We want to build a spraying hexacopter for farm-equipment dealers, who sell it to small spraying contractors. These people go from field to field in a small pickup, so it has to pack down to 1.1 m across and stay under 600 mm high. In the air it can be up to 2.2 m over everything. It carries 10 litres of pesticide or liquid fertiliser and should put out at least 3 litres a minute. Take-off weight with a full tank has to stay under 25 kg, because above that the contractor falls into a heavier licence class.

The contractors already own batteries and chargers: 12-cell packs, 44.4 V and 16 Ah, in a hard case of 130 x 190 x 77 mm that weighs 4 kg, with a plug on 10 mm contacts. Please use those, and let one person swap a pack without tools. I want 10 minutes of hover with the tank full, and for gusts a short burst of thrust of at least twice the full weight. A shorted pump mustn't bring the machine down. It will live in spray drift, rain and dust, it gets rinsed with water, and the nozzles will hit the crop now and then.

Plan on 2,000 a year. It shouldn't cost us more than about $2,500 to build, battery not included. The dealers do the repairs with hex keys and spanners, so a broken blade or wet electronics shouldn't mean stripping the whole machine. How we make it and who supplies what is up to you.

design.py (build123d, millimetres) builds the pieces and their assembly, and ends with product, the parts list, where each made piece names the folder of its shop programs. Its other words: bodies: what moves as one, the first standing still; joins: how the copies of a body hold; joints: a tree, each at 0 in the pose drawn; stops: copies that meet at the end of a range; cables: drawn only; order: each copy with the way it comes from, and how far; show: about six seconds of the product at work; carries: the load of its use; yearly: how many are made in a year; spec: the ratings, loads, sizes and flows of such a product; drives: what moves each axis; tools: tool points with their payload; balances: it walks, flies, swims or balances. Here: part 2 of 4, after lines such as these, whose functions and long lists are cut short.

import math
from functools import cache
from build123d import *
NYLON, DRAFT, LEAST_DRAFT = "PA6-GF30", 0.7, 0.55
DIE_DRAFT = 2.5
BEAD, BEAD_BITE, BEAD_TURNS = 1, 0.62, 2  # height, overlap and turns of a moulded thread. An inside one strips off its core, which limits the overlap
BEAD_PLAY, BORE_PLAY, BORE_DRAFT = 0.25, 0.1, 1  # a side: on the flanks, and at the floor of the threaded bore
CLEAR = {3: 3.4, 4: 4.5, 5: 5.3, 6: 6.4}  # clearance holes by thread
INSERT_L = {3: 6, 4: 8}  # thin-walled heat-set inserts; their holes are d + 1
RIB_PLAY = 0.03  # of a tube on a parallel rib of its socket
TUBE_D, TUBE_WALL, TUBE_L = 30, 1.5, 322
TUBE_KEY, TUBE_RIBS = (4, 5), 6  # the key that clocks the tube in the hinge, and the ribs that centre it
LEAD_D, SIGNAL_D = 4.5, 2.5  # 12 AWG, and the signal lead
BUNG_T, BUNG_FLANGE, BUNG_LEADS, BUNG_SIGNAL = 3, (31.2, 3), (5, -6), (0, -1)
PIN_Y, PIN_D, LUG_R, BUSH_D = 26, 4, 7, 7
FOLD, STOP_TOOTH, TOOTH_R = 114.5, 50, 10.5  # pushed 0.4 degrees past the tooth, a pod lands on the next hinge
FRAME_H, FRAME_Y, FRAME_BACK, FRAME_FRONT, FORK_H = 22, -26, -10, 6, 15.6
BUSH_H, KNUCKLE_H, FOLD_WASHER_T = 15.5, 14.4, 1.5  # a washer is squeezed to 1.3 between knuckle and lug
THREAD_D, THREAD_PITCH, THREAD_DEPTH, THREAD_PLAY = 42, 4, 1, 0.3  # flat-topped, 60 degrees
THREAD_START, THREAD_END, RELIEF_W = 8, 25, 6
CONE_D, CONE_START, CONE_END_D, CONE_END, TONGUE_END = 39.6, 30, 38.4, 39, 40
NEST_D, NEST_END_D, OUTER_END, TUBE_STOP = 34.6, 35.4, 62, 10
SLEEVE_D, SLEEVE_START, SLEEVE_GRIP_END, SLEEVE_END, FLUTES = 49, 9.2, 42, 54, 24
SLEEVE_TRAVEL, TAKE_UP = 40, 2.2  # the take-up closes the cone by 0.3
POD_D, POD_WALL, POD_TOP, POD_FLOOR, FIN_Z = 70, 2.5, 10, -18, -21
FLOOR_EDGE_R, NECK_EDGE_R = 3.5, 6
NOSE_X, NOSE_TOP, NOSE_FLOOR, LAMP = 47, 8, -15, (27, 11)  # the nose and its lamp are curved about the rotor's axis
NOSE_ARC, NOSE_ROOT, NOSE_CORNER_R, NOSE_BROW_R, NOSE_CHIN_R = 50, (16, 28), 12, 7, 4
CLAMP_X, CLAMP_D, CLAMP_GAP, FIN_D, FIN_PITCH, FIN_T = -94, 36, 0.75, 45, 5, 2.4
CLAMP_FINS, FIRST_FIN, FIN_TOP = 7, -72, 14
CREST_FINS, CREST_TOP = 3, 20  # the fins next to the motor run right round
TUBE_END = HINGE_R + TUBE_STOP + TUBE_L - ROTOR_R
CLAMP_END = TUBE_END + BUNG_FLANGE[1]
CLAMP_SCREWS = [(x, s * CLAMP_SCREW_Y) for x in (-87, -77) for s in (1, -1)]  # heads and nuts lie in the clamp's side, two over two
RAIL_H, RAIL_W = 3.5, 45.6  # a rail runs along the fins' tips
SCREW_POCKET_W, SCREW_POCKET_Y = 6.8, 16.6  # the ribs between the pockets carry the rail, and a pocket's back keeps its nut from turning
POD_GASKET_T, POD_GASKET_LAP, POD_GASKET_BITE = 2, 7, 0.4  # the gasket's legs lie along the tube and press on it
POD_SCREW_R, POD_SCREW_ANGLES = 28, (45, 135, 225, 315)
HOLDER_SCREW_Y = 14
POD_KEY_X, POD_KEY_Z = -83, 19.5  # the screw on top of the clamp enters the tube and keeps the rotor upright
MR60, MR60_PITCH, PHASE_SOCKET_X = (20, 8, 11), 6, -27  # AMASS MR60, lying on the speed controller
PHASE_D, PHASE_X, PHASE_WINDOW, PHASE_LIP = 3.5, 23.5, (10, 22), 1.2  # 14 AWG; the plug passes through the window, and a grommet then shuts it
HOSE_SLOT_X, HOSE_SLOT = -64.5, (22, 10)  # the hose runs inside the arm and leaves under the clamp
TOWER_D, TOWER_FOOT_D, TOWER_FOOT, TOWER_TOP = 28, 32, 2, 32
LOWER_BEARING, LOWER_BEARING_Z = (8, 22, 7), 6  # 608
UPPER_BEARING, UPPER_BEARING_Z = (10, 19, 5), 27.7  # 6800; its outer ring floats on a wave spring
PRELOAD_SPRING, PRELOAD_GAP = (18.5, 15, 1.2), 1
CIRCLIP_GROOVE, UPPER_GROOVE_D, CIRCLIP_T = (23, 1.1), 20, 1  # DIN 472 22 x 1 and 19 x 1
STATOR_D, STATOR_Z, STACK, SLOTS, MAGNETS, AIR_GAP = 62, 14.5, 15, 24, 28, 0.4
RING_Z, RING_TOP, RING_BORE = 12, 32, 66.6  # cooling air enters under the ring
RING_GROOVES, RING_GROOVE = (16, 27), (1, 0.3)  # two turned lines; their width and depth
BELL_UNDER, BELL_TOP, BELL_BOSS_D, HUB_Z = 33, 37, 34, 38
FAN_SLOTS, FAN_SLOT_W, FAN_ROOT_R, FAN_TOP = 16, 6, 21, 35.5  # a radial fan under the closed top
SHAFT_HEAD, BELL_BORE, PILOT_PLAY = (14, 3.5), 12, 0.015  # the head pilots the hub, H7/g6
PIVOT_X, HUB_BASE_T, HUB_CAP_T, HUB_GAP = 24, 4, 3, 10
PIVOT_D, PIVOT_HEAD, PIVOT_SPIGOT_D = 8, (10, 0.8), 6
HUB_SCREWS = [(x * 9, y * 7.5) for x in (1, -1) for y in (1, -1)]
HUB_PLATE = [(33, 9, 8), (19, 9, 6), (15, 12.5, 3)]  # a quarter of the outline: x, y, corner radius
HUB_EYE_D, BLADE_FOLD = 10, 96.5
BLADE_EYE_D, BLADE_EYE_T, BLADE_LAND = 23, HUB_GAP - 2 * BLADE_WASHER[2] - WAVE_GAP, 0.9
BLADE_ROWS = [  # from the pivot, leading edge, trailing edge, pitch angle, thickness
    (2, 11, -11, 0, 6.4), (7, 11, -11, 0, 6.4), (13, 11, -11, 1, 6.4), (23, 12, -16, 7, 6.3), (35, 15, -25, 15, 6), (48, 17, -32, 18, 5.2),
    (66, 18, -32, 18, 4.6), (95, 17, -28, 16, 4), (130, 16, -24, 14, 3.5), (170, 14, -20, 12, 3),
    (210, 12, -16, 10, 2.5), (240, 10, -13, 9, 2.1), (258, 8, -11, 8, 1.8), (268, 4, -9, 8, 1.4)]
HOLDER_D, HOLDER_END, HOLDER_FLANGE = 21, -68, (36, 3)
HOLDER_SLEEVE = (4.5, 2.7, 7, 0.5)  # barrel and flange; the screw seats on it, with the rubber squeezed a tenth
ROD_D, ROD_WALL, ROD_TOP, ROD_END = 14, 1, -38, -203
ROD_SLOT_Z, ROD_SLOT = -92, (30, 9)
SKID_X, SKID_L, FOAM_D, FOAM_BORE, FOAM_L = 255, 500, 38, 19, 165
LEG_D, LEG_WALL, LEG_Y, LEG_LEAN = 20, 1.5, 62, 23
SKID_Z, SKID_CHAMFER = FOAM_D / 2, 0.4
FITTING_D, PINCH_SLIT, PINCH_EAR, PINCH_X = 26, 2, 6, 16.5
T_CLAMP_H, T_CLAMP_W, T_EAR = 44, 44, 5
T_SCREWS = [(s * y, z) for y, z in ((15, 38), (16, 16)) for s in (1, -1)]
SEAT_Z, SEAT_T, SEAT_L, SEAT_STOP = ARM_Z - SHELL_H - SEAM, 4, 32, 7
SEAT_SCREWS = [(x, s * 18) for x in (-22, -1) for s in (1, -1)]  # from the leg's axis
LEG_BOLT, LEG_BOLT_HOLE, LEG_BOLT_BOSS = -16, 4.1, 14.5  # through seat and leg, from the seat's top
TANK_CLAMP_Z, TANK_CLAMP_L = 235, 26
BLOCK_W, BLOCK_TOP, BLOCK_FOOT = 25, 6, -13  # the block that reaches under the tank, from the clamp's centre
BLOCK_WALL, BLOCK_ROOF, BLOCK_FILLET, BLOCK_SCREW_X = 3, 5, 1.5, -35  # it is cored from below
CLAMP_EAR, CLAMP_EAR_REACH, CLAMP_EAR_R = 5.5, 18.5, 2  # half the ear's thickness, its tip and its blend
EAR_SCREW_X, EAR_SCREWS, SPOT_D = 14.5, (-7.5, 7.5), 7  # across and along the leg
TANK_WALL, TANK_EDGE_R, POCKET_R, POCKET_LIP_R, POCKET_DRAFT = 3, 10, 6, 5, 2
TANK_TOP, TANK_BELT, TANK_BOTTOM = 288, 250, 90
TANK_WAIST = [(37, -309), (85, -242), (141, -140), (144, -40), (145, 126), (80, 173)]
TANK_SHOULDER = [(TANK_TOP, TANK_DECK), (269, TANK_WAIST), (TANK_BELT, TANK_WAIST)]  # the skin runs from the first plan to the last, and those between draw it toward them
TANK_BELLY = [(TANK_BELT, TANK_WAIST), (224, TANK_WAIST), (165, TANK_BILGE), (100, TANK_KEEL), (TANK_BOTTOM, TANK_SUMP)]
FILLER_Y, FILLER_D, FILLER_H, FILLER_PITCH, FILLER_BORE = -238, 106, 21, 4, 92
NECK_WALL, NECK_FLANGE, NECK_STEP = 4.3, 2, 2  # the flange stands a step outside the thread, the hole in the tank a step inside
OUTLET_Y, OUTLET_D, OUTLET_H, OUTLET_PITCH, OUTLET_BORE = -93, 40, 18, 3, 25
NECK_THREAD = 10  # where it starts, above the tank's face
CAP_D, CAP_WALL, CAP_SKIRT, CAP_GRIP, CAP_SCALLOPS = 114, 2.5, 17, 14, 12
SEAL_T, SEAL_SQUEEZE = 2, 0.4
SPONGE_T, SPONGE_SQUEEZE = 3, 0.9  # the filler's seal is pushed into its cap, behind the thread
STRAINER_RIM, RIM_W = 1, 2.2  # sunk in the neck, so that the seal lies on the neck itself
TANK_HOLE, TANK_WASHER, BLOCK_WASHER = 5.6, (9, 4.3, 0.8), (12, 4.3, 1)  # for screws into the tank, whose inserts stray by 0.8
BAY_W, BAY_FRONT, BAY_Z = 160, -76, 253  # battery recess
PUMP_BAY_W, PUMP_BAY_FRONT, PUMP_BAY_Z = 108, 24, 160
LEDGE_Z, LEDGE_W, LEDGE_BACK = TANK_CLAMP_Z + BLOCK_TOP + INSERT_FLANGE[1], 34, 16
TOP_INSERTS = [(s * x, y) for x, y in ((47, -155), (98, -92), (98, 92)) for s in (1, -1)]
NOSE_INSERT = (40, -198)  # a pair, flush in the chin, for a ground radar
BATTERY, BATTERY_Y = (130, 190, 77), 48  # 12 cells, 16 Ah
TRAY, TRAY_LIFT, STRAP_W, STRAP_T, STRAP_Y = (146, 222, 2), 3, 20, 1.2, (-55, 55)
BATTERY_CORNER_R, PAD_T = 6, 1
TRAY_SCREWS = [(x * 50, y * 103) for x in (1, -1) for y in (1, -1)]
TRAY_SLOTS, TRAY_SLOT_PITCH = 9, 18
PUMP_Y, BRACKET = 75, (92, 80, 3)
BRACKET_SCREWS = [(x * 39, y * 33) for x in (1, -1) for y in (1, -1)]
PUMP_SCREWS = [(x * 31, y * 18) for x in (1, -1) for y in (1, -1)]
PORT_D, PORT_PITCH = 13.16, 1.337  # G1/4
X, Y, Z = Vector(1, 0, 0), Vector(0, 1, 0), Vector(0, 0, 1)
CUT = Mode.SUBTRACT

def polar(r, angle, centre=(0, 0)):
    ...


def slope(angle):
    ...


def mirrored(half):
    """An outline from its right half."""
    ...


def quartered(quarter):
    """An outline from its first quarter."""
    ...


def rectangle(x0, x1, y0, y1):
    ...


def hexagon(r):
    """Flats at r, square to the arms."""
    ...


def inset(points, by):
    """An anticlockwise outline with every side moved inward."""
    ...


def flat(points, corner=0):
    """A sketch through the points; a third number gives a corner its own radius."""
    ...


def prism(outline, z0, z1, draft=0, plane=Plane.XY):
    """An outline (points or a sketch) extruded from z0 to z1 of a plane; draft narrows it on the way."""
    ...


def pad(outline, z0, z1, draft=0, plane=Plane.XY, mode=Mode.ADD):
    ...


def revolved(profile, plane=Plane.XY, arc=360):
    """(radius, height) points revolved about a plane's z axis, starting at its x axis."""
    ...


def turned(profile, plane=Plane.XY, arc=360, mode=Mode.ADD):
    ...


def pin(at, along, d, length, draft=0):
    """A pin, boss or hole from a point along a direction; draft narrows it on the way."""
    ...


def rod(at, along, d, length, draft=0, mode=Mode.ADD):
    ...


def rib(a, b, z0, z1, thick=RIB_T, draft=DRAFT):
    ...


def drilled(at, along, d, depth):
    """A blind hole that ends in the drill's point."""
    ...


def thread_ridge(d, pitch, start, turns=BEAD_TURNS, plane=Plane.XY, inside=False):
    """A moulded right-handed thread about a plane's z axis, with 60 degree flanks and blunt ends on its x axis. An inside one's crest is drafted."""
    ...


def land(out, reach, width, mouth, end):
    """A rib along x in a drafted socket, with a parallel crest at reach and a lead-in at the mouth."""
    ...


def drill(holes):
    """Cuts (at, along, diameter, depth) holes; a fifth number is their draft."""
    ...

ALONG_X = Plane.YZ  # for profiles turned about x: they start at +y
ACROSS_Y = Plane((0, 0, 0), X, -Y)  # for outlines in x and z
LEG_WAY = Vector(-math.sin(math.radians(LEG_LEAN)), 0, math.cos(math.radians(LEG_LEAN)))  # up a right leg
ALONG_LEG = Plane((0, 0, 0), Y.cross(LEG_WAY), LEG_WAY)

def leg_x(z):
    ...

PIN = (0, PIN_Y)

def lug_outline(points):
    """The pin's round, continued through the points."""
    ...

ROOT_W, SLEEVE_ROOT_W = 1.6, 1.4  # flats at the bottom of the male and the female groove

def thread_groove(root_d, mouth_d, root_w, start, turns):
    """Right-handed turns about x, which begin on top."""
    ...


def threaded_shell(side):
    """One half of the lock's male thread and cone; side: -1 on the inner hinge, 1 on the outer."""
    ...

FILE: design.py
def outer_hinge_moulding():
    start, play, bore = 0.1, 0.04, TUBE_D / 2 + 0.13
    with BuildPart() as hinge:
        turned([(0, start), (NEST_D / 2 - play, start), (NEST_END_D / 2 - play, TONGUE_END), (NEST_END_D / 2 - play, OUTER_END - 0.6), (NEST_END_D / 2 - 0.6, OUTER_END), (0, OUTER_END)], ALONG_X)
        add(threaded_shell(1))
        knuckle = lug_outline([(start, 13), (LUG_R - 1.4, 13), (LUG_R - 1.4, PIN_Y - 4), (LUG_R, PIN_Y), (LUG_R, PIN_Y + LUG_R), polar(TOOTH_R, STOP_TOOTH, PIN), PIN])
        for s in (1, -1):
            pad(knuckle, 0, s * KNUCKLE_H, DRAFT)
        turned([(0, 0), (bore + 1.2, 0), (bore + 0.4, 1.2), (bore, TUBE_STOP - 4), (bore - 1.3, TUBE_STOP - 1.5), (bore - 1.3, TUBE_STOP), (bore, TUBE_STOP), (bore + 0.5, OUTER_END - 0.6), (bore + 0.9, OUTER_END), (0, OUTER_END)], ALONG_X, mode=CUT)
        add([land(Vector(0, *polar(1, 360 * n / TUBE_RIBS)), TUBE_D / 2 + RIB_PLAY, 2, OUTER_END - 1, TUBE_STOP) for n in range(TUBE_RIBS)])
        pad(rectangle(-TUBE_KEY[0] / 2, TUBE_KEY[0] / 2, bore - 1.2, bore + 1), TUBE_STOP, TUBE_STOP + TUBE_KEY[1] - 0.5, LEAST_DRAFT, ALONG_X)
        drill(((*PIN, s * KNUCKLE_H), Z * -s, BUSH_D - 0.4, KNUCKLE_H, DRAFT) for s in (1, -1))
    return hinge.part


def make_outer_hinge():
    with BuildPart() as hinge:
        add(outer_hinge_moulding())
        rod((*PIN, -FRAME_H), Z, BUSH_D, 2 * FRAME_H, mode=CUT)
    return hinge.part


BUSH_BORE = PIN_D + 0.1
BUSH_PROFILE = [(BUSH_D / 2 - 0.3, -BUSH_H), (BUSH_D / 2 + 0.02, 0.6 - BUSH_H), (BUSH_D / 2 + 0.02, BUSH_H - 0.3), (BUSH_D / 2 - 0.28, BUSH_H)]


def make_hinge_bush():
    """Its ends stand out of the knuckle and carry the friction washers."""
    with BuildPart() as bush:
        turned([(BUSH_BORE / 2, -BUSH_H), *BUSH_PROFILE, (BUSH_BORE / 2, BUSH_H)])
    return bush.part


SLEEVE_BORE, SLEEVE_MOUTH = THREAD_D - 2 * THREAD_DEPTH + THREAD_PLAY, SLEEVE_START + 1.5
SLEEVE_TURNED = [(SLEEVE_BORE / 2 + 1.2, SLEEVE_MOUTH - 1), (SLEEVE_BORE / 2, SLEEVE_MOUTH + 0.2), (SLEEVE_BORE / 2, CONE_START - 1), (CONE_D / 2, CONE_START), (CONE_END_D / 2, CONE_END), (CONE_END_D / 2, TONGUE_END + TAKE_UP)]
RELIEF_D = THREAD_D + THREAD_PLAY + 0.2


@cache
def lock_sleeve_moulding():
    r, lip, mouth = SLEEVE_D / 2, NEST_END_D / 2 + 0.15, SLEEVE_TURNED[0]
    with BuildPart() as sleeve:
        turned([(mouth[0] + 0.3, SLEEVE_START), (r, SLEEVE_START), (r - 0.6, SLEEVE_GRIP_END), (lip + 2.8, SLEEVE_END - 1), (lip + 2, SLEEVE_END), (lip, SLEEVE_END), (lip + 0.15, TONGUE_END + TAKE_UP + 1.5),
                (CONE_END_D / 2 - 0.3, TONGUE_END + TAKE_UP), (CONE_END_D / 2 - 0.2, CONE_END), (CONE_D / 2 - 0.2, CONE_START), (SLEEVE_BORE / 2 - 0.2, SLEEVE_MOUTH), mouth], ALONG_X)
        drill((X * (SLEEVE_START + 5) + out * (r + 0.8), X - out * slope(1), 3.6, SLEEVE_END - SLEEVE_START, -0.3) for n in range(FLUTES) for out in [Vector(0, *polar(1, 360 * n / FLUTES))])
    return sleeve.part


def make_lock_sleeve():
    """Its cone wedges the two shells together."""
    with BuildPart() as sleeve:
        add(lock_sleeve_moulding())
        turned([(0, SLEEVE_TURNED[0][1]), *SLEEVE_TURNED, (0, SLEEVE_TURNED[-1][1])], Plane((0, 0, 0), Z.rotate(Axis.X, 30), X), mode=CUT)
        rod(X * CONE_START, -X, RELIEF_D, RELIEF_W, mode=CUT)  # run-out for a cut thread
        for turn in thread_groove(THREAD_D + THREAD_PLAY, SLEEVE_BORE - 0.6, SLEEVE_ROOT_W, THREAD_START - THREAD_PITCH / 2, 5):
            add(turn, mode=CUT)
    return sleeve.part


# ---------------------------------------------------------------- pods and propellers

POD_SCREWS = [polar(POD_SCREW_R, angle) for angle in POD_SCREW_ANGLES]


def drum(height, wall=0):
    """The round of the pod and its neck to the tube clamp, from the tube's axis up or down to height."""
    way = math.copysign(1, height)
    end, neck = height - way * wall, CLAMP_D / 2 - 2.6 * wall
    lean = abs(end) * slope(DIE_DRAFT)
    with BuildPart(mode=Mode.PRIVATE) as form:
        pad(rectangle(CLAMP_END - 3 + 0.8 * wall, 0, -neck, neck), 0, end, DIE_DRAFT)
        if not wall:
            fillet(form.edges().filter_by(Axis.X).group_by(Axis((0, 0, 0), Z * way))[-1], NECK_EDGE_R)
        turned([(0, 0), (POD_D / 2 - wall, 0), (POD_D / 2 - wall - lean, end, FLOOR_EDGE_R if way < 0 and not wall else 0), (0, end)], Plane((0, 0, 0), -X, Z))
    return form.part


def nose_outline(wall=0):
    """An arc about the rotor's axis, rounded into cheeks that spread to the drum."""
    (x, y), (right, left) = NOSE_ROOT, (polar(NOSE_X, s * NOSE_ARC / 2) for s in (-1, 1))
    with BuildSketch(mode=Mode.PRIVATE) as sketch:
        with BuildLine():
            ThreePointArc(right, (NOSE_X, 0), left)
            Polyline(left, (x, y), (x, -y), right)
        make_face()
        fillet(sketch.vertices().group_by(Axis.X)[-1], NOSE_CORNER_R)
        if wall:
            offset(amount=-wall, kind=Kind.INTERSECTION)
    return sketch.face()


def nose_form(height, wall=0):
    """The lamp's nose above or below the tube's axis, with its brow or chin rounded; or the room in it."""
    way, root = math.copysign(1, height), NOSE_ROOT[0] + wall + 1
    with BuildPart(mode=Mode.PRIVATE) as form:
        pad(nose_outline(wall), 0, height - way * wall, DIE_DRAFT)
        crown = form.faces().sort_by(Axis((0, 0, 0), Z * way))[-1]
        fillet([edge for edge in crown.edges() if edge.center().X > root], (NOSE_BROW_R if way > 0 else NOSE_CHIN_R) - wall)
    return form.part


def fin_profile(first, count):
    fins = [point for n in range(first, first + count) for x in [FIRST_FIN + n * FIN_PITCH] for point in (
        (CLAMP_D / 2 - 1, x - FIN_T / 2 - 0.1), (FIN_D / 2, x - FIN_T / 2 + 0.4), (FIN_D / 2, x + FIN_T / 2 - 0.4), (CLAMP_D / 2 - 1, x + FIN_T / 2 + 0.1))]
    return [(CLAMP_D / 2 - 2, fins[0][1]), *fins, (CLAMP_D / 2 - 2, fins[-1][1])]


def pod_half(way, height, nose):
    """What both castings share: drum, lamp nose and the finned half of the tube clamp. way: 1 above the tube's axis, -1 below."""
    about, combs = Plane((0, 0, 0), Y * way, X), CLAMP_FINS - CREST_FINS
    with BuildPart(mode=Mode.PRIVATE) as half:
        turned(fin_profile(0, combs), about, 180)
        turned([(CLAMP_D / 2 - 1, CLAMP_X), (FIN_D / 2, CLAMP_X + 0.6), (FIN_D / 2, FIRST_FIN), (CLAMP_D / 2 - 1, FIRST_FIN)], about, 180)  # the band that holds the screws
        split(bisect_by=Plane(Z * way * FIN_TOP, z_dir=Z * -way))
        turned(fin_profile(combs, CREST_FINS), about, 180)
        split(bisect_by=Plane(Z * way * CREST_TOP, z_dir=Z * -way))
        turned([(0, CLAMP_X), (CLAMP_D / 2 - 1, CLAMP_X), (CLAMP_D / 2, CLAMP_X + 1), (CLAMP_D / 2, CLAMP_END + 2), (0, CLAMP_END + 4)], about, 180)
        pad(flat(rectangle(CLAMP_X + 1, 0, -RAIL_W / 2, RAIL_W / 2), 3), 0, way * RAIL_H, DIE_DRAFT)
        for x, y in CLAMP_SCREWS:
            pad(rectangle(x - SCREW_POCKET_W / 2, x + SCREW_POCKET_W / 2, math.copysign(SCREW_POCKET_Y, y), math.copysign(FIN_D, y)), way * RAIL_H, way * CLAMP_D / 2, -DIE_DRAFT, mode=CUT)
        add([drum(height), nose_form(nose)])
        add([drum(height, POD_WALL), nose_form(nose, POD_WALL)], mode=CUT)
        for angle in POD_SCREW_ANGLES:
            boss = Rot(0, 0, angle) * flat(rectangle(POD_SCREW_R - 4.3, POD_SCREW_R + 5.5, -4.2, 4.2), 3)
            pad(boss, height - way * POD_WALL, 0, DIE_DRAFT)
        turned([(0, CLAMP_X), (TUBE_D / 2 + 0.6, CLAMP_X), (TUBE_D / 2, CLAMP_X + 0.6), (TUBE_D / 2, CLAMP_END), (0, CLAMP_END + 1.2)], ALONG_X, mode=CUT)
        drill(((x, y, 0), Z * way, CLEAR[3] + 0.3, RAIL_H, DIE_DRAFT) for x, y in CLAMP_SCREWS)
        split(bisect_by=Plane((0, 0, way * CLAMP_GAP), z_dir=Z * way))  # the gap that the screws draw on
    return half.part


def make_pod_gasket():
    """Seals the gap between the castings, which close on the tube. Its legs run along the neck and press on the bung's flange and on the tube."""
    end, neck, bore = TUBE_END - POD_GASKET_LAP, CLAMP_D / 2 - 2.6 * POD_WALL + 0.7, TUBE_D / 2 - POD_GASKET_BITE
    with BuildPart() as gasket:
        with BuildSketch():
            Circle(POD_D / 2)
            add(nose_outline())
            add(flat(rectangle(end, 0, -CLAMP_D / 2, CLAMP_D / 2)))
            Circle(POD_D / 2 - POD_WALL - 0.7, mode=CUT)
            add(nose_outline(POD_WALL + 0.7), mode=CUT)
            with Locations(*POD_SCREWS):
                Circle(CLEAR[3] / 2 + 3.2)
            add(flat(rectangle(end, 0, -neck, neck)), mode=CUT)
            add(flat(rectangle(end, CLAMP_END - POD_GASKET_BITE, -bore, bore)), mode=CUT)
            with Locations(*POD_SCREWS):
                Circle(CLEAR[3] / 2, mode=CUT)
        extrude(amount=POD_GASKET_T / 2, both=True)
    return gasket.part


TOWER_STOCK = 0.5
LOWER_SEAT_TOP = LOWER_BEARING_Z + LOWER_BEARING[2]
UPPER_CIRCLIP_Z = UPPER_BEARING_Z - PRELOAD_GAP - CIRCLIP_T
LOWER_SEAT_D, UPPER_SEAT_D = LOWER_BEARING[1] - 0.012, UPPER_BEARING[1] + 0.012  # N7 holds, H7 slides


def xt_outline(length, width):
    """Two corners are cut off, so that it goes in one way only. That end, toward -x, is the minus pole."""
    x, y, key = length / 2, width / 2, width * 0.3
    return [(key - x, -y), (x, -y), (x, y), (key - x, y), (-x, y - key), (-x, key - y)]


PHASE_LEADS = [(PHASE_X, n * MR60_PITCH) for n in (-1, 0, 1)]


def phase_outline(grow=0):
    x, y = (size / 2 + grow for size in PHASE_WINDOW)
    return flat(rectangle(PHASE_X - x, PHASE_X + x, -y, y), 2 + grow)


def phase_window():
    return prism(phase_outline(), POD_TOP - POD_WALL, POD_TOP, 3)


def make_phase_grommet():
    """Seals the motor's three leads in the pod top. Its lip lies under the windings, which keep it in."""
    with BuildPart() as grommet:
        pad(phase_outline(0.3), POD_TOP, POD_TOP - POD_WALL, 3)
        pad(phase_outline(PHASE_LIP), POD_TOP, POD_TOP + PHASE_LIP)
        drill(((x, y, POD_TOP - POD_WALL), Z, PHASE_D - 0.2, POD_WALL + PHASE_LIP) for x, y in PHASE_LEADS)
    return grommet.part


@cache
def pod_top_casting():
    lean = slope(1.5)
    with BuildPart() as top:
        add(pod_half(1, POD_TOP, NOSE_TOP))
        turned([(0, TOWER_FOOT), (TOWER_FOOT_D / 2 - 1.8, TOWER_FOOT), (TOWER_FOOT_D / 2 - 1.5, POD_TOP - 1), (TOWER_FOOT_D / 2 + 0.2, POD_TOP - 1), (TOWER_FOOT_D / 2, STATOR_Z),
                (TOWER_D / 2 + 0.3 + (TOWER_TOP - STATOR_Z) * lean, STATOR_Z), (TOWER_D / 2 + 0.3, TOWER_TOP - 1), (TOWER_D / 2 - 0.6, TOWER_TOP), (0, TOWER_TOP)])
        turned([(0, TOWER_FOOT), (LOWER_BEARING[1] / 2 - 0.3, TOWER_FOOT), (LOWER_BEARING[1] / 2 - 0.8, LOWER_SEAT_TOP - TOWER_STOCK), (UPPER_BEARING[1] / 2 - 0.3, LOWER_SEAT_TOP - TOWER_STOCK),
                (UPPER_BEARING[1] / 2 - 1.05, TOWER_TOP), (0, TOWER_TOP)], mode=CUT)
        rod((POD_KEY_X, 0, TUBE_D / 2 + 1), Z, 9, POD_KEY_Z - TUBE_D / 2 - 1, 4 * DIE_DRAFT)
        add(phase_window(), mode=CUT)
    return top.part


POD_TOP_TAPS = [*(((x, y, 0), Z, 3, POD_TOP) for x, y in POD_SCREWS), ((POD_KEY_X, 0, TUBE_D / 2 - 1), Z, 3, POD_KEY_Z - TUBE_D / 2 + 1)]


def make_pod_top():
    groove_d, groove_w = CIRCLIP_GROOVE
    with BuildPart() as top:
        add(pod_top_casting())
        turned([(TOWER_D / 2, STATOR_Z), (TOWER_D / 2 + 2, STATOR_Z), (TOWER_D / 2 + 2, TOWER_TOP), (TOWER_D / 2, TOWER_TOP)], mode=CUT)
        rod((0, 0, 0), Z, LOWER_SEAT_D, LOWER_SEAT_TOP, mode=CUT)
        rod((0, 0, 0), Z, UPPER_SEAT_D, TOWER_TOP, mode=CUT)
        rod((0, 0, LOWER_BEARING_Z), -Z, groove_d, groove_w, mode=CUT)
        rod((0, 0, UPPER_CIRCLIP_Z), Z, UPPER_GROOVE_D, groove_w, mode=CUT)
        rod((0, 0, TOWER_FOOT), Z, LOWER_BEARING[1] + 1, 0.6, 45, mode=CUT)
        rod((0, 0, TOWER_TOP), -Z, UPPER_BEARING[1] + 1, 0.6, 45, mode=CUT)
        drill(POD_TOP_TAPS)
    return top.part


BUNG_HOLES = [*((s * BUNG_LEADS[0], BUNG_LEADS[1], LEAD_D) for s in (1, -1)), (*BUNG_SIGNAL, SIGNAL_D)]


def make_lead_bung():
    """In the tube's end, z = 0: it takes the pull off the speed controller's leads, and the castings close on its flange and so shut the pod."""
    (d, thick), r = BUNG_FLANGE, TUBE_D / 2 - TUBE_WALL + 0.3
    with BuildPart() as bung:
        turned([(0, -BUNG_T), (r - 0.8, -BUNG_T), (r, 0.8 - BUNG_T), (r, 0), (d / 2, 0), (d / 2, thick), (0, thick)])
        drill(((y, z, -BUNG_T), Z, lead - 0.2, BUNG_T + thick) for y, z, lead in BUNG_HOLES)
    return bung.part


def hose_slot():
    return Pos(HOSE_SLOT_X, 0) * flat(rectangle(*(s * size / 2 for size in HOSE_SLOT for s in (-1, 1))), 4)


def hose_core():
    return prism(hose_slot(), 2 - TUBE_D / 2, FIN_Z - 1, DIE_DRAFT)


def lamp_window():
    return prism(rectangle(NOSE_X - 8, NOSE_X + 2, -LAMP[0] / 2 - 0.6, LAMP[0] / 2 + 0.6), 0, -LAMP[1], DIE_DRAFT)


@cache
def pod_base_casting():
    with BuildSketch(mode=Mode.PRIVATE) as fins:
        with Locations(*[(FIRST_FIN + n * FIN_PITCH, 0) for n in range(CLAMP_FINS + 2, 21)]):
            Rectangle(FIN_T, POD_D)
        Circle(POD_D / 2 - FLOOR_EDGE_R - 1, mode=Mode.INTERSECT)
        with Locations(*POD_SCREWS):
            Rectangle(FIN_PITCH * 2, 9, mode=CUT)
        Rectangle(FIN_PITCH * 5, HOLDER_FLANGE[0] + 5, mode=CUT)
    rim = pin(Z * POD_FLOOR, -Z, POD_D - 2 * FLOOR_EDGE_R - 2.4, POD_FLOOR - FIN_Z, 4 * DIE_DRAFT)
    with BuildPart() as base:
        add(pod_half(-1, POD_FLOOR, NOSE_FLOOR))
        add([prism(rectangle(box.min.X, box.max.X, box.min.Y, box.max.Y), POD_FLOOR, FIN_Z, 2 * DIE_DRAFT) & rim for face in fins.faces() for box in [face.bounding_box()] if face.area > 4 * FIN_T])
        pad(flat(rectangle(-HOLDER_D / 2 - 0.5, HOLDER_D / 2 + 0.5, -HOLDER_FLANGE[0] / 2 - 0.5, HOLDER_FLANGE[0] / 2 + 0.5), 8), POD_FLOOR, FIN_Z, DIE_DRAFT)  # pad for a drop rod
        add([lamp_window(), hose_core()], mode=CUT)
        for x, y in POD_SCREWS:
            rod((x, y, 0), -Z, CLEAR[3] + 1, -POD_FLOOR, 1.5, mode=CUT)
    return base.part


POD_BASE_TAPS = [((0, s * HOLDER_SCREW_Y, FIN_Z), Z, 3, POD_FLOOR + POD_WALL - FIN_Z) for s in (1, -1)]


def make_pod_base():
    with BuildPart() as base:
        add(pod_base_casting())
        drill(POD_BASE_TAPS)
    return base.part


BELL_SPIGOT_Z = STATOR_Z + STACK + 0.5
BELL_TAPS = [((x, y, HUB_Z), -Z, 3, HUB_Z - BELL_UNDER) for x, y in HUB_SCREWS]
BELL_TOP_PROFILE = [(BELL_BOSS_D / 2 - 0.4, HUB_Z), (BELL_BOSS_D / 2 + 0.6, BELL_TOP), (POD_D / 2 - 0.8, BELL_TOP), (POD_D / 2, BELL_TOP - 0.8), (POD_D / 2, RING_TOP)]
BELL_SPIGOT_D, BELL_RIM_BORE = RING_BORE - 0.04, RING_BORE - 4


def make_bell_cap():
    """The vanes between its slots draw air up through the stator and throw it out over the magnet ring."""
    with BuildPart() as cap:
        turned([(BELL_BORE / 2, HUB_Z), *BELL_TOP_PROFILE,
                (BELL_SPIGOT_D / 2, RING_TOP), (BELL_SPIGOT_D / 2, BELL_SPIGOT_Z + 0.3), (BELL_SPIGOT_D / 2 - 0.3, BELL_SPIGOT_Z), (BELL_RIM_BORE / 2, BELL_SPIGOT_Z), (BELL_RIM_BORE / 2, BELL_UNDER), (BELL_BORE / 2, BELL_UNDER)])
        with BuildSketch(Plane.XY.offset(BELL_SPIGOT_Z)):
            with PolarLocations(POD_D / 2, FAN_SLOTS):
                SlotCenterToCenter(POD_D - 2 * FAN_ROOT_R, FAN_SLOT_W)
        extrude(amount=FAN_TOP - BELL_SPIGOT_Z, mode=CUT)
        drill(BELL_TAPS)
    return cap.part


SHAFT_FOOT, SHAFT_TAP = LOWER_BEARING_Z + 0.2, (4, 11, 14)  # thread, its depth, the drill's
LOWER_R, UPPER_R, PRESS_R = (LOWER_BEARING[0] - 0.005) / 2, (UPPER_BEARING[0] + 0.004) / 2, (BELL_BORE + 0.04) / 2  # h5, pushed in and clamped; k5; tight in the bell
HEAD_R, UPPER_SHOULDER = (SHAFT_HEAD[0] - PILOT_PLAY) / 2, UPPER_BEARING_Z + UPPER_BEARING[2]
SHAFT_PROFILE = [
    (LOWER_R - 0.4, SHAFT_FOOT), (LOWER_R, SHAFT_FOOT + 0.4), (LOWER_R, LOWER_SEAT_TOP), (UPPER_R - 0.1, LOWER_SEAT_TOP), (UPPER_R - 0.1, UPPER_BEARING_Z - 0.6), (UPPER_R, UPPER_BEARING_Z), (UPPER_R, UPPER_SHOULDER),
    (PRESS_R - 0.1, UPPER_SHOULDER), (PRESS_R, BELL_UNDER + 0.5), (PRESS_R, HUB_Z), (HEAD_R, HUB_Z), (HEAD_R, HUB_Z + SHAFT_HEAD[1] - 0.4), (HEAD_R - 0.4, HUB_Z + SHAFT_HEAD[1])]


def make_rotor_shaft():
    """The head carries the thrust from the bell down to the lower bearing."""
    with BuildPart() as shaft:
        turned([(0, SHAFT_FOOT), *SHAFT_PROFILE, (0, SHAFT_PROFILE[-1][1])])
        drill([((0, 0, SHAFT_FOOT), Z, SHAFT_TAP[0], SHAFT_TAP[1]), ((0, 0, SHAFT_FOOT), Z, 3.3, SHAFT_TAP[2])])
    return shaft.part


def hub_plate(thickness, eye, pivot_hole):
    with BuildPart() as plate:
        with BuildSketch():
            add(flat(quartered(HUB_PLATE)))
            Circle(eye / 2, mode=CUT)
            with Locations(*HUB_SCREWS):
                Circle(CLEAR[3] / 2, mode=CUT)
            with Locations((PIVOT_X, 0), (-PIVOT_X, 0)):
                Circle(pivot_hole / 2, mode=CUT)
        extrude(amount=thickness)
    return plate.part


def make_hub_base():
    return hub_plate(HUB_BASE_T, SHAFT_HEAD[0], PIVOT_D)


def make_hub_cap():
    return hub_plate(HUB_CAP_T, HUB_EYE_D, PIVOT_SPIGOT_D + 0.1)


PIVOT_SHOULDER, PIVOT_TAP = HUB_BASE_T + HUB_GAP, (4, 9.5, 12)  # thread, its depth, the drill's
PIVOT_TOP = PIVOT_SHOULDER + HUB_CAP_T - 0.2
PIVOT_PROFILE = [
    (PIVOT_SPIGOT_D / 2 - 0.3, PIVOT_TOP), (PIVOT_SPIGOT_D / 2, PIVOT_TOP - 0.3), (PIVOT_SPIGOT_D / 2, PIVOT_SHOULDER), (PIVOT_D / 2 - 0.03, PIVOT_SHOULDER), (PIVOT_D / 2 - 0.03, HUB_BASE_T + 0.4),
    (PIVOT_D / 2 + 0.02, HUB_BASE_T), (PIVOT_D / 2 + 0.02, 0), (PIVOT_HEAD[0] / 2, 0), (PIVOT_HEAD[0] / 2, -PIVOT_HEAD[1])]


def make_pivot_bush():
    """Pressed through the hub base from below and seated in the cap, so that it carries the blade in double shear. The screw only draws the cap tight on its shoulder."""
    with BuildPart() as bush:
        turned([(0, PIVOT_TOP), *PIVOT_PROFILE, (0, -PIVOT_HEAD[1])])
        drill([(Z * PIVOT_TOP, -Z, PIVOT_TAP[0], PIVOT_TAP[1]), (Z * PIVOT_TOP, -Z, 3.3, PIVOT_TAP[2])])
    return bush.part


def chord_z(y, row):
    """Height of a blade's chord at y; the middle of the section stays near the pivot's level."""
    return y * slope(row[3]) - (row[4] - BLADE_LAND) * 0.3 * min(row[3] / 10, 1)


def blade_section(row, hand):
    """A flat-bottomed aerofoil; toward the root it fills out to a rounded bar."""
    x, lead, trail, angle, thick = row
    camber, fullness = (root + (foil - root) * min(angle / 8, 1) for root, foil in ((0.5, 0.85), (0.4, 1)))
    shape = [(0, 0), (0.06, 0.52), (0.18, 0.88), (0.35, 1), (0.6, 0.82), (0.82, 0.44), (1, 0)]
    sides = [[Vector(x, hand * y, chord_z(y, row) + way * (BLADE_LAND / 2 + share * (thick - BLADE_LAND) * full ** fullness)) for t, full in shape for y in [lead + (trail - lead) * t]]
             for way, share in ((1, camber), (-1, 1 - camber))]
    upper, lower = (Edge.make_spline(points, parameters=[t ** 0.75 for t, _ in shape]) for points in sides)
    return Wire([upper, Edge.make_line(sides[0][-1], sides[1][-1]), lower, Edge.make_line(sides[1][0], sides[0][0])])

def blade(hand):
    """The neck runs out of the eye at its full width and thickness. Blades are paired within 0.05 g."""
    with BuildPart() as part:
        add(Solid.make_loft([blade_section(row, hand) for row in BLADE_ROWS]))
        rod((0, 0, -BLADE_EYE_T / 2), Z, BLADE_EYE_D, BLADE_EYE_T)
        rod((0, 0, -BLADE_EYE_T / 2), Z, PIVOT_D + 0.15, BLADE_EYE_T, mode=CUT)
    return part.part


def make_blade_anticlockwise():
    return blade(1)


def make_blade_clockwise():
    return blade(-1)


def make_rod_holder():
    """Rubber, so that a nozzle which strikes the crop swings aside."""
    span, thick = HOLDER_FLANGE
    with BuildPart() as holder:
        pad(flat(rectangle(-HOLDER_D / 2 - 0.5, HOLDER_D / 2 + 0.5, -span / 2, span / 2), 8), FIN_Z, FIN_Z - thick)
        turned([(0, FIN_Z - thick), (HOLDER_D / 2, FIN_Z - thick), (HOLDER_D / 2 - 0.5, HOLDER_END + 1), (HOLDER_D / 2 - 1.3, HOLDER_END), (0, HOLDER_END)])
        turned([(0, HOLDER_END), (ROD_D / 2 + 0.5, HOLDER_END), (ROD_D / 2 - 0.05, HOLDER_END + 1), (ROD_D / 2 - 0.35, ROD_TOP), (ROD_D / 2 - 1.5, ROD_TOP), (ROD_D / 2 - 1.2, FIN_Z), (0, FIN_Z)], mode=CUT)
        drill(((0, s * HOLDER_SCREW_Y, FIN_Z), -Z, HOLDER_SLEEVE[0], thick) for s in (1, -1))
    return holder.part


def make_drop_rod():
    with BuildPart() as tube:
        rod((0, 0, ROD_END), Z, ROD_D, ROD_TOP - ROD_END)
        rod((0, 0, ROD_END), Z, ROD_D - 2 * ROD_WALL, ROD_TOP - ROD_END, mode=CUT)
        with BuildSketch(Plane((0, 0, ROD_SLOT_Z), Z, -X)):
            SlotOverall(*ROD_SLOT)  # the hose enters here
        extrude(amount=ROD_D, mode=CUT)
    return tube.part


# ---------------------------------------------------------------- landing gear


def pinch_ears(middle, height):
    """Two ears on the outer side of a leg seat, for an M4 screw along y."""
    plane = Plane(LEG_WAY * middle, ALONG_LEG.x_dir, -Y)
    ear = flat(rectangle(LEG_D / 2 - 1, PINCH_X + 5.5, -height / 2, height / 2), 3)
    add([prism(ear, 0, s * (PINCH_SLIT / 2 + PINCH_EAR), 2, plane) for s in (1, -1)])


def pinch_slit(start, end, reach=PINCH_X + 6):
    """Opens outward from the bore, with draft."""
    root, plan = LEG_D / 2 - 2, Plane((0, 0, 0), ALONG_LEG.x_dir, LEG_WAY)
    width = lambda x: PINCH_SLIT / 2 + (x - PINCH_X) * slope(1)
    return prism([(x, s * width(x)) for x, s in ((root, 1), (root, -1), (reach, -1), (reach, 1))], start, end, plane=plan)


def pinch_point(along):
    return ALONG_LEG.from_local_coords((PINCH_X, 0, along))


SEAT_PINCH, SEAT_SLIT = 7 - SEAT_L, (-SEAT_L - 1, -SEAT_STOP - 6)


def seat_core():
    with BuildPart(mode=Mode.PRIVATE) as core:
        turned([(0, -SEAT_L), (LEG_D / 2 + 0.6, -SEAT_L), (LEG_D / 2 - 0.2, 0.8 - SEAT_L), (LEG_D / 2 - 0.5, -SEAT_STOP), (LEG_D / 2 - 1.3, -SEAT_STOP + 0.7), (LEG_D / 2 - 1.6, 8), (0, 8)], ALONG_LEG)
        split(bisect_by=Plane.XY, keep=Keep.BOTTOM)
    return core.part


@cache
def leg_seat_moulding():
    """Its origin is where the leg's axis meets the face that lies on the body."""
    (x0, y), (x1, _) = SEAT_SCREWS[0], SEAT_SCREWS[-1]
    with BuildPart() as seat:
        pad(flat([(x0 - 6, -y - 6), (x1 + 6, -y - 6), (FITTING_D / 2 + 4, -8), (FITTING_D / 2 + 4, 8), (x1 + 6, y + 6), (x0 - 6, y + 6), (x0 - 6.4, 0, 0)], 5), 0, -SEAT_T - 1)
        pad([(-30, 0), (-30, (30 - y) * slope(DRAFT) - SEAT_T), (0, -y * slope(DRAFT) - SEAT_T), (30, (30 - y) * slope(DRAFT) - SEAT_T), (30, 0)], -40, 40, plane=ALONG_X, mode=Mode.INTERSECT)  # draft under the flange
        rod(LEG_WAY * -SEAT_L, LEG_WAY, FITTING_D, SEAT_L + 8)
        split(bisect_by=Plane.XY, keep=Keep.BOTTOM)
        pad([(x0 - 3, -2), (-6, -2), (-1, -SEAT_L + 2)], -1.5, 1.5, plane=ACROSS_Y)  # gusset
        pinch_ears(SEAT_PINCH, 14)
        add([pin(LEG_WAY * LEG_BOLT, Y * s, 10, LEG_BOLT_BOSS, 2) for s in (1, -1)])
        add([seat_core(), pinch_slit(*SEAT_SLIT)], mode=CUT)
        rod(pinch_point(SEAT_PINCH) - Y * 10, Y, CLEAR[4], 20, mode=CUT)
    return seat.part


SEAT_HOLES = [(LEG_WAY * -SEAT_L, LEG_WAY, LEG_D, SEAT_L - SEAT_STOP), *(((x, y, 0), -Z, CLEAR[4], SEAT_T + 0.5) for x, y in SEAT_SCREWS),
              (LEG_WAY * LEG_BOLT - Y * LEG_BOLT_BOSS, Y, LEG_BOLT_HOLE, 2 * LEG_BOLT_BOSS + 0.5)]


def make_leg_seat():
    with BuildPart() as seat:
        add(leg_seat_moulding())
        add([drilled(*hole) for hole in SEAT_HOLES], mode=CUT)
    return seat.part


def tank_clamp_core():
    return pin(LEG_WAY * -TANK_CLAMP_L / 2, LEG_WAY, LEG_D - 0.4, TANK_CLAMP_L, DRAFT)


def ring_outline():
    """The tank clamp across the leg: the ring, and the ear that blends out of it."""
    with BuildSketch(mode=Mode.PRIVATE) as sketch:
        Circle(FITTING_D / 2)
        add(flat([(0, -CLAMP_EAR - 0.5), (CLAMP_EAR_REACH - 0.3, -CLAMP_EAR - 0.5, 1), (CLAMP_EAR_REACH, 0), (CLAMP_EAR_REACH - 0.3, CLAMP_EAR + 0.5, 1), (0, CLAMP_EAR + 0.5)]))
        fillet([corner for corner in sketch.vertices() if corner.X > 0 and abs(math.hypot(corner.X, corner.Y) - FITTING_D / 2) < 0.01], CLAMP_EAR_R)
    return sketch.face()


def block_outline(wall=0):
    """The block from above: it is round about its screw."""
    with BuildSketch(mode=Mode.PRIVATE) as sketch:
        SlotCenterPoint((0, 0), (BLOCK_SCREW_X, 0), BLOCK_W - 2 * wall)
    return sketch.face()


BLOCK_ROOT = Plane(ALONG_LEG.x_dir * -4, z_dir=-ALONG_LEG.x_dir)  # here the block runs into the ring


def block_core():
    with BuildPart(mode=Mode.PRIVATE) as core:
        pad(block_outline(BLOCK_WALL), BLOCK_FOOT, BLOCK_TOP - BLOCK_ROOF, 1)
        split(bisect_by=BLOCK_ROOT)
        rod(LEG_WAY * -TANK_CLAMP_L, LEG_WAY, FITTING_D + 0.1, 2 * TANK_CLAMP_L, -DRAFT, mode=CUT)
        fillet([edge for edge in core.edges() if edge.bounding_box().max.Z > BLOCK_FOOT + 1], BLOCK_FILLET)
    return core.part


def ear_point(along, y=0):
    return ALONG_LEG.from_local_coords((EAR_SCREW_X, y, along))


@cache
def tank_clamp_moulding():
    """A block that the tank stands on, and a slit ring that two screws draw shut on the leg."""
    with BuildPart() as clamp:
        pad(block_outline(), BLOCK_FOOT, BLOCK_TOP)
        split(bisect_by=BLOCK_ROOT)
        pad(ring_outline(), -TANK_CLAMP_L / 2, TANK_CLAMP_L / 2, plane=ALONG_LEG)
        add([block_core(), tank_clamp_core(), pinch_slit(-TANK_CLAMP_L, TANK_CLAMP_L)], mode=CUT)
        drill((ear_point(along, s * CLAMP_EAR), Y * s, SPOT_D, FITTING_D / 2, -2) for along in EAR_SCREWS for s in (1, -1))
        drill((ear_point(along, -CLAMP_EAR), Y, CLEAR[3], 2 * CLAMP_EAR) for along in EAR_SCREWS)
    return clamp.part


TANK_CLAMP_HOLES = [(LEG_WAY * -TANK_CLAMP_L / 2, LEG_WAY, LEG_D, TANK_CLAMP_L), ((BLOCK_SCREW_X, 0, BLOCK_TOP), -Z, TANK_HOLE, BLOCK_ROOF + 0.5)]


def make_tank_clamp():
    with BuildPart() as clamp:
        add(tank_clamp_moulding())
        drill(TANK_CLAMP_HOLES)
    return clamp.part


def t_clamp_cores():
    """The skid's bore, and the leg's with the slit."""
    r = LEG_D / 2
    with BuildPart(mode=Mode.PRIVATE) as skid:
        turned([(0, -T_CLAMP_W / 2), (r - 0.7, -T_CLAMP_W / 2), (r - 0.2, T_CLAMP_W / 2 - 0.8), (r + 0.6, T_CLAMP_W / 2), (0, T_CLAMP_W / 2)], ALONG_X)
    with BuildPart(mode=Mode.PRIVATE) as leg:
        turned([(0, 0), (r - 1.2, 0), (r - 1, FITTING_D / 2), (r - 0.6, FITTING_D / 2 + 1), (r - 0.2, T_CLAMP_H - 0.8), (r + 0.6, T_CLAMP_H), (0, T_CLAMP_H)], Plane((0, 0, 0), Z, Y))
        pad([(0, -0.6), (T_CLAMP_H, -1.1), (T_CLAMP_H, 1.1), (0, 0.6)], -T_CLAMP_W / 2, T_CLAMP_W / 2, plane=ALONG_X)
        add(skid.part, mode=CUT)
    return skid.part, leg.part


@cache
def t_clamp_moulding():
    """The skid runs along x and the leg along y; one slit serves both."""
    wall = FITTING_D / 2
    with BuildPart() as clamp:
        turned([(0, -T_CLAMP_W / 2), (wall - 1, -T_CLAMP_W / 2), (wall, 1 - T_CLAMP_W / 2), (wall, T_CLAMP_W / 2 - 1), (wall - 1, T_CLAMP_W / 2), (0, T_CLAMP_W / 2)], ALONG_X)
        turned([(0, 0), (wall - 0.2, 0), (wall - 0.2, T_CLAMP_H - 1), (wall - 1.2, T_CLAMP_H), (0, T_CLAMP_H)], Plane((0, 0, 0), Z, Y))
        add([prism(flat(rectangle(min(x - 4.5, 0), max(x + 4.5, 0), y - 4.5 - 4 * (y < LEG_D), y + 4.5), 3), 0, s * T_EAR, 2) for x, y in T_SCREWS for s in (1, -1)])
        add(t_clamp_cores(), mode=CUT)
        drill(((x, y, -T_EAR), Z, CLEAR[3], 2 * T_EAR) for x, y in T_SCREWS)
    return clamp.part


T_CLAMP_HOLES = [(X * T_CLAMP_W / 2, -X, LEG_D, T_CLAMP_W), (Y * T_CLAMP_H, -Y, LEG_D, T_CLAMP_H - FITTING_D / 2)]


def make_t_clamp():
    with BuildPart() as clamp:
        add(t_clamp_moulding())
        add([drilled(*hole) for hole in T_CLAMP_HOLES], mode=CUT)
    return clamp.part


def tube(d, bore, length):
    with BuildPart() as part:
        with BuildSketch():
            Circle(d / 2)
            Circle(bore / 2, mode=CUT)
        extrude(amount=length)
    return part.part


def make_skid():
    with BuildPart() as skid:
        add(tube(LEG_D, LEG_D - 2 * LEG_WALL, SKID_L))
        chamfer(skid.edges().filter_by(GeomType.CIRCLE), SKID_CHAMFER)
    return skid.part


def make_skid_foam():
    return tube(FOAM_D, FOAM_BORE, FOAM_L)


# ---------------------------------------------------------------- tank


def tank_section(plans, t):
    """The level at t, from 0 to 1, of a Bezier blend of (height, plan) pairs."""
    degree = len(plans) - 1
    shares = [math.comb(degree, n) * t ** n * (1 - t) ** (degree - n) for n in range(degree + 1)]
    half = [tuple(sum((Vector(*plan[k], z) * share for share, (z, plan) in zip(shares, plans)), Vector())) for k in range(len(TANK_WAIST))]
    poles = mirrored([(-x, y, z) for x, y, z in reversed(half)])
    return Wire([Edge.make_bspline(poles, range(len(poles) + 1), 3, periodic=True)])


@cache
def tank_hull():
    """One smooth skin from the deck round the belly to the sump. It is upright at the belt, where the mould parts."""
    with BuildPart(mode=Mode.PRIVATE) as hull:
        add(Solid.make_loft([*(tank_section(TANK_SHOULDER, n / 4) for n in range(4)), *(tank_section(TANK_BELLY, n / 12) for n in range(13))]))
        fillet(hull.faces().sort_by(Axis.Z)[-1].edges(), TANK_EDGE_R)
    return hull.solid()


def on_belly(x, y):
    """The point of the belly over x and y, and the way into the tank there."""
    at, out = tank_hull().find_intersection_points(Axis((x, y, 0), Z))[0]
    return at, -out


BLOCK_HOLES = [(sx * (leg_x(TANK_CLAMP_Z) + BLOCK_SCREW_X), sx * sy * LEG_Y) for sx in (1, -1) for sy in (1, -1)]
TANK_INSERTS = [((x, y, LEDGE_Z), Z) for x, y in BLOCK_HOLES]
HEADED_INSERTS = [*(((x, BATTERY_Y + y, BAY_Z), -Z) for x, y in TRAY_SCREWS), *(((x, PUMP_Y + y, PUMP_BAY_Z), Z) for x, y in BRACKET_SCREWS)]
NOSE_INSERTS = [on_belly(x, y) for x, y in mirrored([NOSE_INSERT])]
SPARE_INSERTS = [*(((x, y, TANK_TOP), -Z) for x, y in TOP_INSERTS), *NOSE_INSERTS]


def cushion(corners, radius):
    """All that lies within radius of the corners' hull: flat facets with rounded edges."""
    with BuildPart(mode=Mode.PRIVATE) as solid:
        ConvexPolyhedron(corners, align=None)
        offset(amount=radius, kind=Kind.ARC)
    return solid.part


def recess(x0, x1, y0, y1, floor, way, wall):
    """A drafted, rounded recess that opens upward (way = 1) or downward."""
    depth, r = 120, POCKET_R
    plan = rectangle(x0 + r, x1 - r, y0 + r, y1 - r)
    return cushion([(x, y, floor + way * (r + d)) for d in (0, depth) for x, y in inset(plan, -d * slope(POCKET_DRAFT))], r + wall)


@cache
def tank_form(wall=0):
    """The tank as its mould is cut, or, with a wall, the room inside. Each insert has a blind, cored boss, so that none reaches the liquid."""
    ledge_x, deep = BLOCK_HOLES[0][0] - LEDGE_BACK, INSERT_L[4] + 1.5
    bays = [(-BAY_W / 2, BAY_W / 2, BAY_FRONT, 300, BAY_Z, 1), (-PUMP_BAY_W / 2, PUMP_BAY_W / 2, PUMP_BAY_FRONT, 300, PUMP_BAY_Z, -1)]
    ledges = [(*sorted((math.copysign(ledge_x, x), 2 * x)), y - LEDGE_W / 2, y + LEDGE_W / 2, LEDGE_Z, -1) for x, y in BLOCK_HOLES]
    boss = [(0, -1), (2.5 + wall, -1), (2.5 + 0.95 * wall, deep + 0.95 * wall, wall), (0, deep + 0.95 * wall)]  # the wall thins toward the tip of a pin
    with BuildPart(mode=Mode.PRIVATE) as form:
        add(tank_hull())
        if wall:
            offset(amount=-wall)
        for pocket in (*bays, *ledges):
            add(recess(*pocket, wall), mode=CUT)
            fillet(form.edges(Select.NEW).sort_by(Axis.X).sort_by(Axis.Y), POCKET_LIP_R - wall)
        add([revolved(boss, Plane(at, z_dir=way)) for at, way in TANK_INSERTS + HEADED_INSERTS + SPARE_INSERTS], mode=CUT)
    return form.part


OPENINGS = [((0, FILLER_Y, TANK_TOP), -Z, FILLER_D - 2 * NECK_STEP, 2 * TANK_WALL), ((0, OUTLET_Y, TANK_BOTTOM), Z, OUTLET_D - 2 * NECK_STEP, 2 * TANK_WALL)]


def make_tank():
    with BuildPart() as tank:
        add(tank_form())
        add(tank_form(TANK_WALL), mode=CUT)
        drill(OPENINGS)
    return tank.part


def neck(d, pitch, bore, height):
    """Spin-welded into the tank; z = 0 on the tank's face."""
    r, spigot, inside, recess = d / 2, d / 2 - NECK_STEP, d / 2 - NECK_WALL, bore / 2 + RIM_W + 0.25
    with BuildPart() as part:
        turned([(recess, height), (recess, height - STRAINER_RIM), (bore / 2, height - STRAINER_RIM), (bore / 2, height - 2.8), (inside - 0.1, height - 2.8),
                (inside + 0.1, -TANK_WALL), (spigot - 0.5, -TANK_WALL), (spigot - 0.1, 0),
                (r + NECK_STEP, 0), (r + NECK_STEP, NECK_FLANGE), (r - BEAD, NECK_FLANGE + 1), (r - BEAD, height - 0.4), (r - BEAD - 0.4, height)], Plane((0, 0, 0), Y, Z))
        add(thread_ridge(d, pitch, NECK_THREAD))
    return part.part


def make_filler_neck():
    return neck(FILLER_D, FILLER_PITCH, FILLER_BORE, FILLER_H)


def make_outlet_neck():
    return neck(OUTLET_D, OUTLET_PITCH, OUTLET_BORE, OUTLET_H)


CAP_SEAT_Z = TANK_TOP + FILLER_H + SPONGE_T - SPONGE_SQUEEZE
VENT_D, VENT_BOSS_D = 6, 28


def make_filler_cap():
    """z = 0 at the face that presses the seal."""
    r, bore, top = CAP_D / 2, FILLER_D / 2 + BORE_PLAY, CAP_WALL
    with BuildPart() as cap:
        turned([(VENT_D / 2, top), (VENT_BOSS_D / 2 - 2.5, top), (VENT_BOSS_D / 2 - 2, 0), (bore, 0), (bore + CAP_SKIRT * slope(BORE_DRAFT), -CAP_SKIRT), (r, -CAP_SKIRT),
                (r - 0.4, top + 0.5), (r - 1.9, top + 2), (r - 4, top + 2), (r - 5, top), (VENT_BOSS_D / 2 + 0.5, top), (VENT_BOSS_D / 2, 2 * top), (VENT_D / 2, 2 * top)], Plane((0, 0, 0), -Y.rotate(Axis.Z, 15), Z))
        for n in range(3):
            add(rib(polar(VENT_BOSS_D / 2 - 1, 30 + 120 * n), polar(r - 3.5, 30 + 120 * n), top, top + 1.5, 5, 15))
        drill(((*polar(r + 28, 360 * n / CAP_SCALLOPS), top + 2), -Z, 60, CAP_SKIRT, 1.2) for n in range(CAP_SCALLOPS))
        add(thread_ridge(FILLER_D, FILLER_PITCH, NECK_THREAD - FILLER_PITCH / 2, plane=Plane.XY.offset(TANK_TOP - CAP_SEAT_Z), inside=True))
    return cap.part


OUTLET_SEAT_Z = TANK_BOTTOM - OUTLET_H - SEAL_T + SEAL_SQUEEZE
PORT_L = 8
OUTLET_CAP_D = OUTLET_D + 2 * CAP_WALL + 1


@cache
def outlet_cap_moulding():
    """z = 0 at the face that presses the seal, and the skirt lies toward -z."""
    r, bore = OUTLET_CAP_D / 2, OUTLET_D / 2 + BORE_PLAY
    with BuildPart() as cap:
        turned([(5.2, 0), (bore, 0), (bore + CAP_GRIP * slope(BORE_DRAFT), -CAP_GRIP), (r, -CAP_GRIP), (r - 0.4, CAP_WALL - 1), (r - 1.4, CAP_WALL), (10, CAP_WALL), (9.5, PORT_L), (5.1, PORT_L)], Plane((0, 0, 0), -Y.rotate(Axis.Z, 15), Z))
        drill(((*polar(r + 3, 360 * n / CAP_SCALLOPS), CAP_WALL), -Z, 8, CAP_GRIP, 1.5) for n in range(CAP_SCALLOPS))
        add(thread_ridge(OUTLET_D, OUTLET_PITCH, NECK_THREAD - OUTLET_PITCH / 2, plane=Plane.XY.offset(OUTLET_SEAT_Z - TANK_BOTTOM), inside=True))
    return cap.part


def make_outlet_cap():
    with BuildPart() as cap:
        add(outlet_cap_moulding())
        rod((0, 0, 0), Z, PORT_D, PORT_L, mode=CUT)  # G1/4
    return cap.part


FILLER_SEAL, OUTLET_SEAL = (FILLER_D + 0.8, FILLER_BORE + 2), (OUTLET_D + 0.4, OUTLET_BORE + 2)


def make_filler_seal():
    """Sponge, which a hand can squeeze. It holds the strainer down, and lifts off it with the cap."""
    return tube(*FILLER_SEAL, SPONGE_T)


def make_outlet_seal():
    return tube(*OUTLET_SEAL, SEAL_T)


STRAP_X = BATTERY[0] / 2 + STRAP_T / 2


def make_battery_plate():
    with BuildPart() as plate:
        with BuildSketch():
            RectangleRounded(*TRAY[:2], 10)
            with Locations(*TRAY_SCREWS):
                Circle(TANK_HOLE / 2, mode=CUT)
            for s in (1, -1):
                with Locations(*[(s * STRAP_X, y) for y in STRAP_Y]):
                    SlotOverall(STRAP_W + 6, 4, rotation=90, mode=CUT)
                with Locations((s * 30, 0)):
                    with GridLocations(0, TRAY_SLOT_PITCH, 1, TRAY_SLOTS):
                        SlotOverall(48, 6, rotation=s * 35, mode=CUT)
        extrude(amount=TRAY[2])
    return plate.part


def make_battery_pad():
    """Keeps the pack from sliding and from chafing on the plate."""
    with BuildPart() as mat:
        with BuildSketch():
            RectangleRounded(*BATTERY[:2], BATTERY_CORNER_R)
        extrude(amount=PAD_T)
    return mat.part


BRACKET_WINDOW = (44, 54)


def make_pump_bracket():
    with BuildPart() as plate:
        with BuildSketch():
            RectangleRounded(*BRACKET[:2], 7)
            RectangleRounded(*BRACKET_WINDOW, 8, mode=CUT)
            with Locations(*BRACKET_SCREWS):
                Circle(TANK_HOLE / 2, mode=CUT)
            with Locations(*PUMP_SCREWS):
                Circle(CLEAR[4] / 2, mode=CUT)
        extrude(amount=BRACKET[2])
    return plate.part


# ---------------------------------------------------------------- bought parts


def hex_socket(across, top, depth):
    pad(hexagon(across / 2), top, top - depth, mode=CUT)


@cache
def make_cap_screw(d, length):
    """ISO 4762"""
    head, key = {3: (5.5, 2.5), 4: (7, 3)}[d]
    with BuildPart() as screw:
        turned([(0, -length), (d / 2, -length), (d / 2, 0), (head / 2, 0), (head / 2, d - 0.3), (head / 2 - 0.3, d), (0, d)])
        hex_socket(key, d, d * 0.55)
    return screw.part


@cache
def make_button_screw(d, length):
    """ISO 7380"""
    head, high, key = {3: (5.7, 1.65, 2), 4: (7.6, 2.2, 2.5)}[d]
    with BuildPart() as screw:
        turned([(0, -length), (d / 2, -length), (d / 2, 0), (head / 2, 0), (head / 2, high * 0.2), (head * 0.39, high * 0.72), (head * 0.23, high), (0, high)])
        hex_socket(key, high, high * 0.6)
    return screw.part


def make_tapping_screw(d, length):
    with BuildPart() as screw:
        turned([(0, -length), (0.3, -length), (d / 2, d * 0.8 - length), (d / 2, 0), (d * 0.95, 0), (d * 0.95, d * 0.45), (d * 0.62, d * 0.83), (0, d * 0.83)])
        add([prism(rectangle(-a, a, -b, b), d, d * 0.45) for a, b in ((1.4, 0.35), (0.35, 1.4))], mode=CUT)
    return screw.part


def make_locknut(d):
    """ISO 10511"""
    across, steel, high = {3: (5.5, 2.4, 4), 4: (7, 3.2, 5), 5: (8, 4.7, 6.2), 6: (10, 5.2, 7)}[d]
    with BuildPart() as nut:
        pad(hexagon(across / 2), 0, steel)
        rod(Z * steel, Z, across - 0.4, high - steel, 12)
        rod((0, 0, 0), Z, d, high, mode=CUT)
    return nut.part


def make_insert(d, head=None):
    with BuildPart() as insert:
        turned(rectangle(d / 2, (d + 1) / 2, -INSERT_L[d], 0))
        if head:
            turned(rectangle(d / 2, head[0] / 2, 0, head[1]))
    return insert.part


def make_holder_sleeve():
    d, length, flange, thick = HOLDER_SLEEVE
    with BuildPart() as sleeve:
        turned([(1.6, 0), (d / 2, 0), (d / 2, length), (flange / 2, length), (flange / 2, length + thick), (1.6, length + thick)])
    return sleeve.part


def make_bearing_ring(size, ring):
    """The inner ring, or the outer one with its balls and seals."""
    bore, d, width = size
    between = bore + 0.32 * (d - bore)
    return tube(between, bore, width) if ring == "inner" else tube(d, between + 0.1, width)


def make_circlip(groove_d):
    r = groove_d / 2
    with BuildPart() as clip:
        with BuildSketch():
            Circle(r)
            with Locations((0, -0.5)):
                Circle(r - 2, mode=CUT)
            with Locations(*[polar(r - 2, 270 + s * 28) for s in (1, -1)]):
                Circle(1.8)
                Circle(0.9, mode=CUT)
            Rectangle(r * 0.4, groove_d, align=(Align.CENTER, Align.MAX), mode=CUT)
        extrude(amount=CIRCLIP_T)
    return clip.part


def make_stator():
    """Laminated teeth, each with its coil."""
    with BuildPart() as stator:
        with BuildSketch(Plane.XY.offset(STATOR_Z)):
            Circle(STATOR_D / 2)
            Circle(TOWER_D / 2 + 0.02, mode=CUT)
            with PolarLocations(STATOR_D / 2 - 5, SLOTS, 180 / SLOTS):
                Rectangle(12, 1.2, mode=CUT)
        extrude(amount=STACK)
        coil = [(20, -1.9), (STATOR_D / 2 - 2, -3), (STATOR_D / 2 - 2, 3), (20, 1.9)]
        add([prism(coil, STATOR_Z - 2.5, STATOR_Z + STACK + 2.5).rotate(Axis.Z, 360 * n / SLOTS) for n in range(SLOTS)])
    return stator.part


def make_magnet_ring():
    with BuildPart() as ring:
        turned(rectangle(RING_BORE / 2, POD_D / 2, RING_Z, RING_TOP))
        add([revolved(rectangle(POD_D / 2 - RING_GROOVE[1], POD_D, z, z + RING_GROOVE[0])) for z in RING_GROOVES], mode=CUT)
        add([prism(rectangle(STATOR_D / 2 + AIR_GAP, RING_BORE / 2 + 0.2, -2.9, 2.9), STATOR_Z, STATOR_Z + STACK).rotate(Axis.Z, 360 * n / MAGNETS) for n in range(MAGNETS)])
    return ring.part
